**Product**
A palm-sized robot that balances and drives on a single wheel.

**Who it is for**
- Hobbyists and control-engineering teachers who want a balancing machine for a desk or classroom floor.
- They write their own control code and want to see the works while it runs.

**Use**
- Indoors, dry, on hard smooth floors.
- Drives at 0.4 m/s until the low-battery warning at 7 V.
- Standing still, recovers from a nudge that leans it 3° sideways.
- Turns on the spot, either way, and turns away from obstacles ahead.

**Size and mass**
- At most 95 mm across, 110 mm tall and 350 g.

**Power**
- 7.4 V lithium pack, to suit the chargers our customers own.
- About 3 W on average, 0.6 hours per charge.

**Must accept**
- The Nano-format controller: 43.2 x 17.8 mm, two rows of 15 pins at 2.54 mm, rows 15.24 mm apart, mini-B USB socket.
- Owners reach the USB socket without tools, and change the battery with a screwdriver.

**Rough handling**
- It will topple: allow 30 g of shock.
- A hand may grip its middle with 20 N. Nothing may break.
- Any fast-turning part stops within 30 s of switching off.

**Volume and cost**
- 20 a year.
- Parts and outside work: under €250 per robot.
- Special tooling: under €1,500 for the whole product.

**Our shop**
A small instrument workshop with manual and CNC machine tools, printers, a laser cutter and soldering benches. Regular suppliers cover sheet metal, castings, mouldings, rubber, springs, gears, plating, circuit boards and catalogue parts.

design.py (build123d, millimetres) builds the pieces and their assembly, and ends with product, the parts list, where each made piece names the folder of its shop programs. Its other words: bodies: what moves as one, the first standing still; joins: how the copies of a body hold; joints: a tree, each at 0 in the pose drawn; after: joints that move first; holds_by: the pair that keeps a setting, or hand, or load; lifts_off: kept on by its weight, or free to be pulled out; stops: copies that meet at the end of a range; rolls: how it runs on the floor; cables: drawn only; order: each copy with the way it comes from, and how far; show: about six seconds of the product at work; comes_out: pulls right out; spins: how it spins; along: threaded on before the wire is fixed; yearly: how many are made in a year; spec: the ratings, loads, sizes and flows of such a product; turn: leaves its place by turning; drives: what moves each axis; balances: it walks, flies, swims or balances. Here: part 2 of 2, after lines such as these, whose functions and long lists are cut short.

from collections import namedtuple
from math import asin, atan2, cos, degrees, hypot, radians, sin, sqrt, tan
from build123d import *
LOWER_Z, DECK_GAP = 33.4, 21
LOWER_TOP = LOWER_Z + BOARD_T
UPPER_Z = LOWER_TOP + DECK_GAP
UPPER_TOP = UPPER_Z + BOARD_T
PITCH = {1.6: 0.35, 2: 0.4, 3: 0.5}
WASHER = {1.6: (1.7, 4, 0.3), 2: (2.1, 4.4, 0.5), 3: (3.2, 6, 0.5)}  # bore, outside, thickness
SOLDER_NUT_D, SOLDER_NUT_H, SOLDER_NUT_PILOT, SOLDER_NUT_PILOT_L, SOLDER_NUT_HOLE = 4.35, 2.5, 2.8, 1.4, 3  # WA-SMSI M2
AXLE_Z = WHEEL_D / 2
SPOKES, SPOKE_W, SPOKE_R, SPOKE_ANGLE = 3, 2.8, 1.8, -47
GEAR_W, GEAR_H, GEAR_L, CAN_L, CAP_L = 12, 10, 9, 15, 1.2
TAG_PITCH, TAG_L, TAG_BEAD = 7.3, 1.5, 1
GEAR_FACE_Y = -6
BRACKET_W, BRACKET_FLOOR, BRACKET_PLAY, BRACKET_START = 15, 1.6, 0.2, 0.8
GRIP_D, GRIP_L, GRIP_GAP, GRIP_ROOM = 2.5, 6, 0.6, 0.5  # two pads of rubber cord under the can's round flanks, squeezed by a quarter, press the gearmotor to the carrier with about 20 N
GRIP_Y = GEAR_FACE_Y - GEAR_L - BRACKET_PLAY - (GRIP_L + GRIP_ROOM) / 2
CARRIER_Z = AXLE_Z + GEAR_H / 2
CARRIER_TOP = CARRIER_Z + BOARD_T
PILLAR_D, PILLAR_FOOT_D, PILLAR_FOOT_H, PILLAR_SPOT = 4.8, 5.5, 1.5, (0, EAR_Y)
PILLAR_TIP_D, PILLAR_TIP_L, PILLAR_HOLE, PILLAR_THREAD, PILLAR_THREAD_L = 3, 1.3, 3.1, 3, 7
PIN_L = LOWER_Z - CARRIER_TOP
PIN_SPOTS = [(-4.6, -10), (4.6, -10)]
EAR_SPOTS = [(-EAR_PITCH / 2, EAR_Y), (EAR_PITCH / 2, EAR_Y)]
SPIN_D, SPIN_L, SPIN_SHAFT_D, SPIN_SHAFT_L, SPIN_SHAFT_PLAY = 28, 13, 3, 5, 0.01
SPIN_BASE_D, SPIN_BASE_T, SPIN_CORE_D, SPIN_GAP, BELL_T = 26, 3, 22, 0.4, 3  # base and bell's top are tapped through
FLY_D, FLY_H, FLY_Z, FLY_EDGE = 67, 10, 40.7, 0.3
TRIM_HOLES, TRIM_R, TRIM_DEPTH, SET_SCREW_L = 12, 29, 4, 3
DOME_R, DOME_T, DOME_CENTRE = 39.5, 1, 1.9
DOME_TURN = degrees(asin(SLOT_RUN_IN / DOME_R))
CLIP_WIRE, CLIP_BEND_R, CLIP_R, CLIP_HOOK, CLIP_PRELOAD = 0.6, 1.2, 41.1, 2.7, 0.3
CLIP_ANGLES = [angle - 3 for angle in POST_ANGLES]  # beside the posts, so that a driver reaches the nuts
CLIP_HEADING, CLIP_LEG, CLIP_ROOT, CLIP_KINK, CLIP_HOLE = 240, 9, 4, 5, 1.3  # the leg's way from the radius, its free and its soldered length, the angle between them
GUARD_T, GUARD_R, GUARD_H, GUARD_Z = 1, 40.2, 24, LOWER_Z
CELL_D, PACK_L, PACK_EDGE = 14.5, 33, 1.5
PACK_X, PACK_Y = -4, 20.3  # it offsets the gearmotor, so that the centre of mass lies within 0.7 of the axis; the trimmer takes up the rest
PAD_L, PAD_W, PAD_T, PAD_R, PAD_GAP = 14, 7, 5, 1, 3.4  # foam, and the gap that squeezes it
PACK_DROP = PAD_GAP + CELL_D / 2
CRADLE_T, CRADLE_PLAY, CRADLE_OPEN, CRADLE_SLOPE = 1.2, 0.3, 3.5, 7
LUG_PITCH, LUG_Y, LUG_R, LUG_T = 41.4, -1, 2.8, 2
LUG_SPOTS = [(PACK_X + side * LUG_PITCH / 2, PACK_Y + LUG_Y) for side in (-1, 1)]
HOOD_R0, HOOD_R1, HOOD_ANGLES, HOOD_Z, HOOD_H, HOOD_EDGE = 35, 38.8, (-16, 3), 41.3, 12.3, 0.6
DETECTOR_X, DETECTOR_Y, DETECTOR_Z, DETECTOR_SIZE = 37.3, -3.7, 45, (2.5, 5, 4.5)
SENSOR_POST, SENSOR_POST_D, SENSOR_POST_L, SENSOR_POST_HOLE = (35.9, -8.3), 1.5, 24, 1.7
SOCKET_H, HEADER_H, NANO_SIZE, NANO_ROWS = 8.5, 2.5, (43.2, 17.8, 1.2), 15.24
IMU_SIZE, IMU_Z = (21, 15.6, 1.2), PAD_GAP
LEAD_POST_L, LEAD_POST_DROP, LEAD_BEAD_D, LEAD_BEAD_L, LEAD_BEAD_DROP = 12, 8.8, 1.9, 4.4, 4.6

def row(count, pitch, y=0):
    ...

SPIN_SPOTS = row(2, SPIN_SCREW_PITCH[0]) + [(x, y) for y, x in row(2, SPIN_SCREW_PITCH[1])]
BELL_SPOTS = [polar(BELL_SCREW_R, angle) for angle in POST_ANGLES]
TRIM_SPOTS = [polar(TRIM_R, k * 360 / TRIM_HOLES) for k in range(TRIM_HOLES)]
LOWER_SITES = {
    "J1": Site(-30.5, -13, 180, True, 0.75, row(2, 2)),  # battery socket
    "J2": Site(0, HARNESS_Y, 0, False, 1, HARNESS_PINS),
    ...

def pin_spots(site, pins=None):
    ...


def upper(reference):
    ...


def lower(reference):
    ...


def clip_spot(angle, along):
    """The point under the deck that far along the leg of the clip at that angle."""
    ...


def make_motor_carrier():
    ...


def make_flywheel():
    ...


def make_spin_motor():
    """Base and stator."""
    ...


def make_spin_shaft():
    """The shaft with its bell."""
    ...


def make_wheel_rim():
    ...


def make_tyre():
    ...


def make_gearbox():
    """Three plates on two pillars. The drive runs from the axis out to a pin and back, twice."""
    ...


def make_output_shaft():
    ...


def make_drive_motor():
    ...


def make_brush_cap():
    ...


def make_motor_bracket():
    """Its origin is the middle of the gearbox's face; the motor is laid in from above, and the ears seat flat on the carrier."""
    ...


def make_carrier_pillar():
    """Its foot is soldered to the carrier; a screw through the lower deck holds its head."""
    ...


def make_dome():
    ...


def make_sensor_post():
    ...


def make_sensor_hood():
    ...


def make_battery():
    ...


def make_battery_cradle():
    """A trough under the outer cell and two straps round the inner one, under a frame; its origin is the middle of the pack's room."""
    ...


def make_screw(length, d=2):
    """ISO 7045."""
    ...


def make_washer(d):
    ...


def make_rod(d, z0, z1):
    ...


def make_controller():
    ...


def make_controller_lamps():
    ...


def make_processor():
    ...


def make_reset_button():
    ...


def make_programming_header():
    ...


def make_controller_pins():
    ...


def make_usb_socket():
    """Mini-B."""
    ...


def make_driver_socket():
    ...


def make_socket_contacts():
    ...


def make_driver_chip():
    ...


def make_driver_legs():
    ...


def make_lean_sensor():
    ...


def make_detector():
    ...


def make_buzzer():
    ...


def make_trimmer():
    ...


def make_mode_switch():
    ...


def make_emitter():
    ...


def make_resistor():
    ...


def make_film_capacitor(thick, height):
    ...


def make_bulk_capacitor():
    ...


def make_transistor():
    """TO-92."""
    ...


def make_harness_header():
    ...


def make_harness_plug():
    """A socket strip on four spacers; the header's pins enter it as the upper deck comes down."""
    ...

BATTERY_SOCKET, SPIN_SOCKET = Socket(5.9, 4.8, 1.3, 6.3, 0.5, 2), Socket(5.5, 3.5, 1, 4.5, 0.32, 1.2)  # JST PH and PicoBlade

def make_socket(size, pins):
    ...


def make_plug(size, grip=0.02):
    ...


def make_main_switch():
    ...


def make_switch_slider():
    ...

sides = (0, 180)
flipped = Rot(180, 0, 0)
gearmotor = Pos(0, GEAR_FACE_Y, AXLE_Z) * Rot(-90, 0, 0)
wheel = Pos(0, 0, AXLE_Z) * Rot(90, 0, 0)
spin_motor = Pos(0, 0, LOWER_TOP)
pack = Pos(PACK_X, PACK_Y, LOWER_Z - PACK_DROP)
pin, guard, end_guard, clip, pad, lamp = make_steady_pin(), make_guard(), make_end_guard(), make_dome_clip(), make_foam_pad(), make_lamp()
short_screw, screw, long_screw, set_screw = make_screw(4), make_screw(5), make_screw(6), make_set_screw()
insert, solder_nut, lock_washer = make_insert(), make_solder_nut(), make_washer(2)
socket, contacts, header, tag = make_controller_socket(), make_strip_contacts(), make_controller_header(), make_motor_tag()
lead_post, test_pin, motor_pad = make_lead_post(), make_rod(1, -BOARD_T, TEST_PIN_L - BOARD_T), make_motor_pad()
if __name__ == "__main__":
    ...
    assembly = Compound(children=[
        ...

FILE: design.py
        *[Pos(0, 0, GUARD_Z) * Rot(0, 0, side - 90) * guard for side in sides],  # Guard
        *[Pos(0, 0, GUARD_Z) * Rot(0, 0, side) * end_guard for side in sides],  # End guard
        *[Rot(0, 0, angle) * Pos(CLIP_R, 0, UPPER_Z) * clip for angle in CLIP_ANGLES],  # Dome clip
        Pos(0, 0, UPPER_TOP) * make_dome(),  # Dome-1

        spin_motor * make_spin_motor(),  # Spin motor-1
        spin_motor * make_spin_shaft(),  # Spin shaft-1
        *[Pos(x, y, LOWER_Z) * flipped * short_screw for x, y in SPIN_SPOTS],  # Face screw
        Pos(0, 0, FLY_Z) * make_flywheel(),  # Flywheel-1
        *[Pos(x, y, FLY_Z + FLY_H) * screw for x, y in BELL_SPOTS],  # Flywheel screw
        *[Pos(x, y, FLY_Z) * flipped * set_screw for x, y in TRIM_SPOTS[::TRIM_HOLES // 2]],  # Set screw

        Pos(0, 0, CARRIER_Z) * make_motor_carrier(),  # Motor carrier-1
        *[Pos(x, y, CARRIER_TOP) * pin for x, y in PIN_SPOTS],  # Steady pin
        Pos(*PILLAR_SPOT, CARRIER_TOP) * make_carrier_pillar(),  # Carrier pillar-1
        Pos(*PILLAR_SPOT, LOWER_TOP) * make_washer(PILLAR_THREAD),  # Pillar washer-1
        Pos(*PILLAR_SPOT, LOWER_TOP + WASHER[PILLAR_THREAD][2]) * make_screw(8, PILLAR_THREAD),  # Pillar screw-1
        Pos(0, GEAR_FACE_Y, AXLE_Z) * make_motor_bracket(),  # Motor bracket-1
        *[Pos(x, y, CARRIER_TOP) * lock_washer for x, y in EAR_SPOTS],  # Lock washer
        *[Pos(x, y, CARRIER_TOP + WASHER[2][2]) * screw for x, y in EAR_SPOTS],  # Bracket screw
        *[Pos(x, y, CARRIER_Z) * insert for x, y in EAR_SPOTS],  # Bracket nut
        *[Pos(x, y, AXLE_Z - GEAR_H / 2 - GRIP_GAP + GRIP_D / 2) * motor_pad for x, y in row(2, GEAR_W + 2 * BRACKET_PLAY - GRIP_D, GRIP_Y)],  # Motor pad
        gearmotor * make_gearbox(),  # Gearbox-1
        gearmotor * make_drive_motor(),  # Drive motor-1
        gearmotor * make_brush_cap(),  # Brush cap-1
        *[gearmotor * Pos(x, y, -GEAR_L - CAN_L) * tag for x, y in row(2, TAG_PITCH)],  # Motor tag
        gearmotor * Rot(0, 0, -SPOKE_ANGLE) * make_output_shaft(),  # Output shaft-1
        wheel * Rot(0, 0, SPOKE_ANGLE) * make_wheel_rim(),  # Wheel rim-1
        wheel * make_tyre(),  # Tyre-1

        pack * make_battery(),  # Battery-1
        pack * Pos(0, 0, CRADLE_PLAY) * make_battery_cradle(),  # Battery cradle-1
        Pos(PACK_X, PACK_Y, LOWER_Z - PAD_T) * pad,  # Foam pad-1
        *[Pos(x, y, LOWER_Z - LUG_T) * flipped * long_screw for x, y in LUG_SPOTS],  # Cradle screw
        *[Pos(x, y, LOWER_TOP) * solder_nut for x, y in LUG_SPOTS],  # Cradle nut
        lower("J1") * make_socket(BATTERY_SOCKET, LOWER_SITES["J1"].pins),  # Battery socket-1
        lower("J1") * make_plug(BATTERY_SOCKET),  # Battery plug-1
        lower("J4") * make_socket(SPIN_SOCKET, LOWER_SITES["J4"].pins),  # Spin socket-1
        lower("J4") * make_plug(SPIN_SOCKET),  # Spin plug-1
        lower("SW1") * make_main_switch(),  # Main switch-1
        lower("SW1") * make_switch_slider(),  # Switch slider-1
        lower("C1") * make_film_capacitor(2.5, 6.4),  # Suppression capacitor-1
        *[lower("J3") * Pos(*spot) * lead_post for spot in LOWER_SITES["J3"].pins],  # Lead post
        lower("TP1") * make_rod(1, -2.4, 3.6),  # Ground pin-1
        *[lower("TP2") * Pos(*spot) * test_pin for spot in LOWER_SITES["TP2"].pins],  # Test pin
        lower("J2") * make_harness_plug(),  # Harness plug-1
        Pos(*SENSOR_POST, LOWER_Z) * make_sensor_post(),  # Sensor post-1
        Pos(0, 0, HOOD_Z) * make_sensor_hood(),  # Sensor hood-1

        *[upper("A1") * Pos(0, y) * socket for y, _ in row(2, NANO_ROWS)],  # Controller socket
        *[upper("A1") * Pos(0, y) * contacts for y, _ in row(2, NANO_ROWS)],  # Strip contacts
        upper("A1") * make_controller(),  # Controller-1
        upper("A1") * make_processor(),  # Processor-1
        upper("A1") * make_controller_lamps(),  # Controller lamps-1
        upper("A1") * make_reset_button(),  # Reset button-1
        *[upper("A1") * Pos(0, y) * header for y, _ in row(2, NANO_ROWS)],  # Controller header
        upper("A1") * make_programming_header(),  # Programming header-1
        upper("A1") * make_controller_pins(),  # Controller pins-1
        upper("A1") * make_usb_socket(),  # USB socket-1
        upper("U1") * make_driver_socket(),  # Driver socket-1
        upper("U1") * make_socket_contacts(),  # Socket contacts-1
        upper("U1") * make_driver_chip(),  # Driver chip-1
        upper("U1") * make_driver_legs(),  # Driver legs-1
        upper("A2") * make_lean_sensor(),  # Lean sensor-1
        upper("A2") * Pos(0, IMU_SIZE[1] / 2) * pad,  # Foam pad-2
        upper("U2") * make_detector(),  # Obstacle detector-1
        upper("D1") * make_emitter(),  # Infrared emitter-1
        upper("D2") * lamp,  # Red lamp-1
        upper("D3") * lamp,  # Yellow lamp-1
        upper("BZ1") * make_buzzer(),  # Buzzer-1
        upper("RV1") * make_trimmer(),  # Trimmer-1
        upper("SW1") * make_mode_switch(),  # Mode switch-1
        upper("R1") * make_resistor(),  # Resistor-1
        upper("C1") * make_bulk_capacitor(),  # Bulk capacitor-1
        upper("C2") * make_film_capacitor(4.5, 10),  # Logic capacitor-1
        upper("Q1") * make_transistor(),  # Transistor-1
        upper("J1") * make_harness_header(),  # Harness header-1
    ])


# ---------------------------------------------------------------- product

def copies(name, first, last=None):
    """Names of the copies first to last, or 1 to first."""
    return [f"{name}-{k}" for k in (range(first, last + 1) if last else range(1, first + 1))]


def one(*names):
    return [f"{name}-1" for name in names]


def made(folder, material, finish, **more):
    return {"folder": folder, "material": material, "finish": finish, **more}


def bought(name, finish, material, grams, **more):
    return {"bought": name, "finish": finish, "material": material, "grams": grams, **more}


def put(names, way, travel=30, **more):
    return {"put": names, "from": way, "travel": travel, **more}


def tapped(d, start, end):
    return {"male": False, "d": d, "pitch": PITCH[d], "from": list(start), "to": list(end)}


def wire(d, colour, *points):
    return {"d": d, "finish": f"{colour} plastic", "through": [["body", list(at), list(way)] for at, way in points]}


UP, DOWN, AHEAD, BEHIND, LEFT, RIGHT = [0, 0, 1], [0, 0, -1], [1, 0, 0], [-1, 0, 0], [0, 1, 0], [0, -1, 0]
GEARMOTOR = "N20 gear motor 6 V 0.7 A stall, 51.45:1, 420 rpm"
SPIN_MOTOR = "brushless outrunner motor 2204, 28 x 13, 7.4 V, 1400 rpm/V, 10400 rpm free, with 3 mm shaft on two ball races"
NANO = "Arduino Nano v3 controller module 7 to 12 V"
DRIVER = "SN754410NE motor driver, four half bridges 1 A, DIP-16"
DRIVER_SOCKET = "DIP-16 socket with turned contacts"
STRIP = "socket strip 1 x 15, pitch 2.54"
MAIN_SWITCH = "slide switch OS102011MA1Q, SPDT 0.1 A 12 V, right angle"  # it carries only the gate current of the MOSFETs
ON_UPPER_DECK = copies("Strip contacts", 2) + one("Socket contacts", "Lean sensor", "Infrared emitter", "Red lamp", "Yellow lamp", "Buzzer", "Trimmer",
                                                    "Mode switch", "Resistor", "Bulk capacitor", "Logic capacitor", "Transistor")
UNDER_UPPER_DECK = one("Obstacle detector", "Harness header")
ON_LOWER_DECK = one("Spin socket", "Harness plug", "Suppression capacitor", "Sensor post") + copies("Cradle nut", 2) + copies("Test pin", 3)
UNDER_LOWER_DECK = copies("Lead post", 2) + one("Battery socket", "Main switch", "Ground pin")
PACK_Z, BATTERY_SITE, SPIN_SITE = LOWER_Z - PACK_DROP, LOWER_SITES["J1"], LOWER_SITES["J4"]

product = {
    "name": "Self-balancing unicycle robot",
    "yearly": 20,
    "balances": True,
    "pieces": {
        "Lower deck": made("lower_deck", "FR4", "#a09a58 plastic"),
        "Upper deck": made("upper_deck", "FR4", "#a09a58 plastic"),
        "Motor carrier": made("motor_carrier", "FR4", "#8a9058 plastic"),
        "Flywheel": made("flywheel", "stainless steel 303", "stainless steel", threads=[tapped(2, (x, y, 0), (x, y, TRIM_DEPTH)) for x, y in TRIM_SPOTS]),
        "Wheel rim": made("wheel_rim", "PA12", "white plastic"),
        "Tyre": made("tyre", "rubber NR", "black rubber"),
        "Motor bracket": made("motor_bracket", "PA12", "white plastic"),
        "Motor pad": made("motor_pad", "rubber EPDM", "black rubber"),
        "Steady pin": made("steady_pin", "brass C360", "brass"),
        "Carrier pillar": made("carrier_pillar", "brass C360", "tin", threads=[tapped(PILLAR_THREAD, (0, 0, PIN_L), (0, 0, PIN_L - PILLAR_THREAD_L))]),
        "Sensor post": made("sensor_post", "brass C360", "tin"),
        "Sensor hood": made("sensor_hood", "resin", "black plastic"),
        "Battery cradle": made("battery_cradle", "PA12", "black plastic"),
        "Foam pad": made("foam_pad", "foam", "black foam"),
        "Dome": made("dome", "PETG", "clear"),
        "Dome clip": made("dome_clip", "spring steel", "tin", flexible=True),
        "Guard": made("guard", "PC", "clear"),
        "End guard": made("end_guard", "PC", "clear"),
        "Post": {"bought": "ROD M1.6x30"},
        "Post nut": {"bought": "ISO4032 M1.6"},
        "Post washer": bought("washer 1.7 x 4 x 0.3", "zinc steel", "steel", 0.03),
        "Pillar screw": {"bought": "ISO7045 M3x8"},
        "Pillar washer": bought("lock washer 3.2 x 6 x 0.5", "zinc steel", "steel", 0.07),
        "Face screw": {"bought": "ISO7045 M2x4"},  # 2.4 into the 3 mm base
        "Flywheel screw": {"bought": "ISO7045 M2x5"},  # 2.3 into the bell's 3 mm top
        "Bracket screw": {"bought": "ISO7045 M2x5"},
        "Cradle screw": {"bought": "ISO7045 M2x6"},
        "Set screw": {"bought": "ISO4026 M2x3"},
        "Bracket nut": {"bought": "INSERT M2x3"},
        "Cradle nut": bought("solder nut WA-SMSI M2, 4.35 x 2.5", "tin", "steel", 0.26, threads=[tapped(2, (0, 0, -SOLDER_NUT_PILOT_L), (0, 0, SOLDER_NUT_H))]),
        "Lock washer": bought("lock washer 2.1 x 4.4 x 0.5", "zinc steel", "steel", 0.04),
        "Spin motor": bought(SPIN_MOTOR, "aluminium", "aluminium", 12, threads=[tapped(2, (x, y, 0), (x, y, SPIN_BASE_T)) for x, y in SPIN_SPOTS]),
        "Spin shaft": bought(SPIN_MOTOR, "steel", "steel", 8, threads=[tapped(2, (x, y, SPIN_L), (x, y, SPIN_L - BELL_T)) for x, y in BELL_SPOTS]),
        "Gearbox": bought(GEARMOTOR, "brass", "brass", 3.4),
        "Drive motor": bought(GEARMOTOR, "zinc steel", "steel", 5.5),
        "Brush cap": bought(GEARMOTOR, "black plastic", "PA6", 0.3),
        "Motor tag": bought(GEARMOTOR, "tin", "brass", 0.02),
        "Output shaft": bought(GEARMOTOR, "steel", "steel", 0.8),
        "Battery": bought("Li-ion battery pack 2S 7.4 V 300 mAh 2 A, high-drain 14250 cells, with balancing protection board and thermistor", "#1c2fa8 plastic", "PVC", 21),
        "Battery socket": bought("JST PH socket S2B-PH-K 2 A", "white plastic", "PA6", 0.2),
        "Battery plug": bought("JST PH plug PHR-2 2 A", "white plastic", "PA6", 0.1),
        "Spin socket": bought("PicoBlade socket 53048-0310 1 A", "white plastic", "PA6", 0.1),
        "Spin plug": bought("PicoBlade plug 51021-0300 1 A", "white plastic", "PA6", 0.05),
        "Main switch": bought(MAIN_SWITCH, "zinc steel", "steel", 0.5),
        "Switch slider": bought(MAIN_SWITCH, "black plastic", "PA6", 0.05),
        "Suppression capacitor": bought("film capacitor 100 nF 63 V, pitch 5", "white plastic", "PBT-GF30", 0.2),
        "Lead post": bought("tinned terminal pin 1 x 12", "tin", "brass", 0.08),
        "Ground pin": bought("tinned terminal pin 1 x 6", "tin", "brass", 0.04),
        "Test pin": bought("tinned terminal pin 1 x 3", "tin", "brass", 0.02),
        "Controller socket": bought(STRIP, "black plastic", "PBT-GF30", 0.6),
        "Strip contacts": bought(STRIP, "tin", "phosphor bronze", 0.4),
        "Processor": bought(NANO, "black plastic", "bakelite", 0.15),
        "Controller lamps": bought(NANO, "#d8404a plastic", "acrylic", 0.02),
        "Reset button": bought(NANO, "nickel", "steel", 0.2),
        "Controller": bought(NANO, "#2c4f74 plastic", "FR4", 3),
        "Controller header": bought(NANO, "black plastic", "PBT-GF30", 0.3),
        "Programming header": bought(NANO, "black plastic", "PBT-GF30", 0.1),
        "Controller pins": bought(NANO, "tin", "brass", 1.4),
        "USB socket": bought(NANO, "nickel", "steel", 0.8),
        "Driver socket": bought(DRIVER_SOCKET, "#2448d0 plastic", "PBT-GF30", 0.5),
        "Socket contacts": bought(DRIVER_SOCKET, "tin", "brass", 0.7),
        "Driver chip": bought(DRIVER, "black plastic", "bakelite", 0.8),
        "Driver legs": bought(DRIVER, "tin", "copper", 0.2),
        "Lean sensor": bought("GY-521 accelerometer and gyro module 5 V", "#2c4f74 plastic", "FR4", 1.6),
        "Obstacle detector": bought("IS471F modulated infrared detector 5 V", "dark grey plastic", "bakelite", 0.15),
        "Infrared emitter": bought("infrared LED 5 mm 940 nm 100 mA with sleeve", "#181a24 plastic", "acrylic", 0.35),
        "Red lamp": bought("red LED 4 mm 2 V 20 mA", "#d8404a plastic", "acrylic", 0.2),
        "Yellow lamp": bought("yellow LED 4 mm 2 V 20 mA", "#d8b020 plastic", "acrylic", 0.2),
        "Buzzer": bought("magnetic buzzer 12 mm 5 V 30 mA", "black plastic", "PBT-GF30", 1.8),
        "Trimmer": bought("PT-10 trimmer 10k, upright", "black plastic", "PA6", 0.8),
        "Mode switch": bought("DIP switch 3-way 24 V 25 mA", "white plastic", "PBT-GF30", 0.8),
        "Resistor": bought("resistor 1k2 0.25 W", "#d2a690 paint", "ceramic", 0.2),
        "Bulk capacitor": bought("electrolytic capacitor 100 uF 16 V, 6.3 x 7", "black plastic", "aluminium", 0.4),
        "Logic capacitor": bought("film capacitor 1 uF 63 V, pitch 5", "white plastic", "PBT-GF30", 0.5),
        "Transistor": bought("BC337 transistor, TO-92", "black plastic", "bakelite", 0.2),
        "Harness header": bought("pin header 1 x 7, pitch 2.54, 3 A", "black plastic", "PBT-GF30", 0.5),
        "Harness plug": bought("elevated socket strip 1 x 7, pitch 2.54, 18.5 high, 3 A", "black plastic", "PBT-GF30", 1.4),
    },
    "bodies": {
        "body": one("Lower deck"),
        "wheel": one("Output shaft", "Wheel rim", "Tyre"),
        "flywheel": one("Spin shaft", "Flywheel") + copies("Flywheel screw", 4) + copies("Set screw", 2),
        "slider": one("Switch slider"),
        "dome": one("Dome"),
    },
    "joins": [  # post nuts, set screws and the screws of motor, flywheel, bracket and cradle have a plastic-safe threadlocker, which isn't listed
        ["Wheel rim-1", "Output shaft-1", "press"],
        ["Tyre-1", "Wheel rim-1", "press"],  # stretched over the rib
        *[[name, "Motor bracket-1", "press"] for name in copies("Bracket nut", 2)],  # set hot
        ["Sensor hood-1", "Sensor post-1", "glue"],
        ["Foam pad-1", "Lower deck-1", "glue"], ["Foam pad-2", "Upper deck-1", "glue"],  # self-adhesive
        ["Driver legs-1", "Socket contacts-1", "press"], ["Harness plug-1", "Harness header-1", "press"],  # spring contacts that pull out by hand
        ["Battery plug-1", "Battery socket-1", "press"], ["Spin plug-1", "Spin socket-1", "press"],  # friction locks that pull out by hand
        *[["Controller pins-1", name, "press"] for name in copies("Strip contacts", 2)],  # spring contacts
        *[[name, "Upper deck-1", "solder"] for name in ON_UPPER_DECK + UNDER_UPPER_DECK + copies("Dome clip", 4)],
        *[[name, "Lower deck-1", "solder"] for name in ON_LOWER_DECK + UNDER_LOWER_DECK + copies("Steady pin", 2)],
        *[[name, "Motor carrier-1", "solder"] for name in copies("Steady pin", 2) + ["Carrier pillar-1"]],
    ],
    "joints": [
        {"name": "wheel", "type": "hinge", "on": "body", "moves": "wheel", "at": [0, 0, AXLE_Z], "axis": LEFT},
        {"name": "flywheel", "type": "hinge", "on": "body", "moves": "flywheel", "at": [0, 0, FLY_Z + FLY_H / 2], "axis": UP},
        {"name": "power", "type": "slide", "on": "body", "moves": "slider", "at": list(lower("SW1").position), "axis": LEFT, "range": [0, 2], "holds_by": one("Switch slider", "Main switch")},
        {"name": "dome", "type": "turn-slide", "on": "body", "moves": "dome", "at": [0, 0, UPPER_TOP], "axis": UP, "range": {"turn": [-DOME_TURN, 0], "slide": [0, 30]},
         "after": {"dome.turn": -DOME_TURN}, "comes_out": True, "lifts_off": True, "holds_by": one("Dome clip", "Dome")},  # the clips keep it on, not its weight; it lifts off only at its gates
    ],
    "stops": [{"joint": "dome.turn", "at": at, "between": one("Dome", "Upper deck")} for at in (-DOME_TURN, 0)],
    "drives": [
        {"joint": "wheel", "by": one("Drive motor", "Output shaft"), "rated": 0.023, "peak": 0.092, "speed": 2520},  # at 6 V, which the driver gives from a full battery
        # The driver's 1 A limit gives 5.9 mN m up to 7700 rpm, less the motor's own drag of 0.4 to 1.4. It cruises at 7000 rpm; turning the tyre on the spot takes 2 mN m.
        {"joint": "flywheel", "by": one("Spin motor", "Spin shaft"), "rated": 0.0045, "peak": 0.0055, "speed": 46200},
    ],
    "rolls": {"along": AHEAD, "wheels": [["wheel", "Tyre-1"]], "driven_by": "wheel"},
    "spins": {"axis": UP, "at": [0, 0, 0]},
    # Rails:  the battery, 7.4 V 2 A, feeds a JST PH plug, a resettable fuse (holds 1.1 A, trips at 1.95) and two MOSFETs that the main switch works.
    #         VBAT, 0.25 A, 1.4 A as the wheel reverses: first MOSFET, connector between the decks, wheel driver and controller.
    #         VSPIN, 0.15 A, 0.6 A as the flywheel gains speed: second MOSFET and spin driver only, so that a coasting flywheel can't feed the wheel or the controller.
    #         +5V, 0.15 A at most: the controller's regulator, for the wheel driver's logic, lean sensor, detector, emitter, buzzer and trimmer.
    # Wheel motor, 0.7 A at stall: both bridges of the SN754410 in parallel through 0.33 ohm each (2 A), connector, its own resettable fuse (holds 0.3 A, trips at 0.6), lead posts, two red leads.
    # Spin motor, 1 A at most: a DRV10987 on the lower deck, with a slow starting ramp, current limit and stall cut-off; PicoBlade plug and three leads.
    #         The controller sets its speed and reads its tacho through the connector.
    # Main switch off: both rails are cut, and three MOSFETs put 2.2 ohm on each phase, which stops the flywheel in about 25 s.
    #         Through the connector's seventh pin the controller can cut VSPIN alone and work the same three, to turn the robot the other way.
    # The battery is unplugged and charged through its own lead.
    # Lean sensor on I2C, detector on D2, trimmer on A0 and battery divider on A6 are on the upper deck itself. No encoder or fan.
    "cables": [
        *[wire(1.4, "red", ((x, y, AXLE_Z + 0.5), UP), ((x, y, LOWER_Z - LEAD_POST_DROP), UP)) for x, y in pin_spots(LOWER_SITES["J3"])],
        *[wire(0.9, colour, ((x, SPIN_BASE_D / 2, LOWER_TOP + 1.6), LEFT), ((x, SPIN_SITE.y - SPIN_SOCKET.front - SPIN_SOCKET.proud, LOWER_TOP + 1.6), LEFT))
          for (x, _), colour in zip(pin_spots(SPIN_SITE), ("red", "black", "yellow"))],
        *[wire(1.3, "black", ((PACK_X - PACK_L / 2, PACK_Y - CELL_D / 2 + spread, PACK_Z - 1), BEHIND), ((BATTERY_SITE.x - 3 - spread, 6, PACK_Z - 0.5), (-0.2, -1, 0.5)),
               ((BATTERY_SITE.x - spread, BATTERY_SITE.y + BATTERY_SOCKET.front + BATTERY_SOCKET.proud, LOWER_Z - 2.2), RIGHT)) for spread in (-1, 1)],
    ],
    "order": [
        {"group": "upper", "steps": [
            {"put": ["Upper deck-1"]}, put(["Foam pad-2"], UP), put(ON_UPPER_DECK + copies("Controller socket", 2) + ["Driver socket-1"], UP), put(UNDER_UPPER_DECK, DOWN),
            *[put([name], DOWN, turn={"at": [*clip_spot(angle, CLIP_LEG + CLIP_ROOT), 0], "axis": UP, "angle": -15})  # its end goes up through the deck, and its hook swings in over the edge
              for name, angle in zip(copies("Dome clip", 4), CLIP_ANGLES)],
            put(one("Driver chip", "Driver legs"), UP)]},
        {"group": "carrier", "steps": [
            {"put": ["Motor carrier-1"]}, put(copies("Steady pin", 2) + ["Carrier pillar-1"], UP)]},
        {"group": "rotor", "steps": [{"put": ["Flywheel-1"]}, put(copies("Set screw", 2), DOWN)]},
        {"group": "wheel drive", "steps": [
            {"group": "wheel", "steps": [{"put": ["Wheel rim-1"]}, put(["Tyre-1"], RIGHT)]},
            {"put": one("Gearbox", "Drive motor", "Brush cap", "Output shaft") + copies("Motor tag", 2)}, put(["@wheel"], LEFT)]},
        {"group": "gearmotor clamp", "steps": [{"put": ["Motor bracket-1"]}, put(copies("Bracket nut", 2), UP), put(copies("Motor pad", 2), UP)]},
        {"put": ["Lower deck-1"]}, put(ON_LOWER_DECK, UP), put(UNDER_LOWER_DECK + ["Switch slider-1"], DOWN),
        put(["Spin plug-1"], RIGHT, 6), put(one("Spin motor", "Spin shaft"), UP), put(copies("Face screw", 4), DOWN),
        put(["@carrier"], DOWN), put(["Pillar washer-1"], UP), put(["Pillar screw-1"], UP),
        put(["@wheel drive"], DOWN), put(["@gearmotor clamp"], DOWN), put(copies("Lock washer", 2), UP, 3), put(copies("Bracket screw", 2), UP),
        put(["Foam pad-1"], DOWN), put(["Battery-1"], DOWN), put(["Battery cradle-1"], DOWN), put(copies("Cradle screw", 2), DOWN),
        put(copies("Post", 4), UP), put(copies("Post washer", 4), DOWN), put(copies("Post nut", 4), DOWN),
        put(copies("Post washer", 5, 8), UP), put(copies("Post nut", 5, 8), UP),
        put(["@rotor"], UP), put(copies("Flywheel screw", 4), UP),
        put(["Sensor hood-1"], UP), put(copies("Guard", 2), UP), put(copies("End guard", 2), UP),
        put(copies("Post nut", 9, 12), UP), put(copies("Post washer", 9, 12), UP),
        put(["@upper"], UP), put(copies("Post nut", 13, 16), UP),
        put(one("Controller", "Processor", "Controller lamps", "Reset button", "Programming header", "Controller pins", "USB socket") + copies("Controller header", 2), UP),
        put(["Battery plug-1"], LEFT, 7),
        put(["Dome-1"], UP, turn={"at": [0, 0, 0], "axis": UP, "angle": -DOME_TURN}),
    ],
    "show": [
        {"move": {"flywheel": 1680}, "seconds": 1.2, "steady": True},
        {"move": {"flywheel": 4200, "wheel": 540}, "seconds": 1.8, "steady": True},
        {"move": {"flywheel": 5904, "spin": -60}, "seconds": 1.2, "steady": True},
        {"move": {"flywheel": 8496, "wheel": 1080}, "seconds": 1.8, "steady": True},
    ],
    "spec": {
        "size": [2 * (GUARD_R + GUARD_T), None, UPPER_TOP + DOME_CENTRE + DOME_R],
        "grams": 310,
        "volts": 7.4, "watts": 3, "run_hours": 0.6,  # down to the warning at 7 V
        "loads": [{"joint": "wheel", "newton_metres": 0.092},
                  {"on": "Flywheel-1", "newtons": 50, "way": AHEAD, "at": [0, 0, FLY_Z + FLY_H / 2]},  # 30 g, as it topples
                  {"on": "Sensor hood-1", "newtons": 20, "way": BEHIND, "at": [HOOD_R1, DETECTOR_Y, HOOD_Z + 2]}],  # a grip so hard that it bows the front guard onto the hood
    },
}
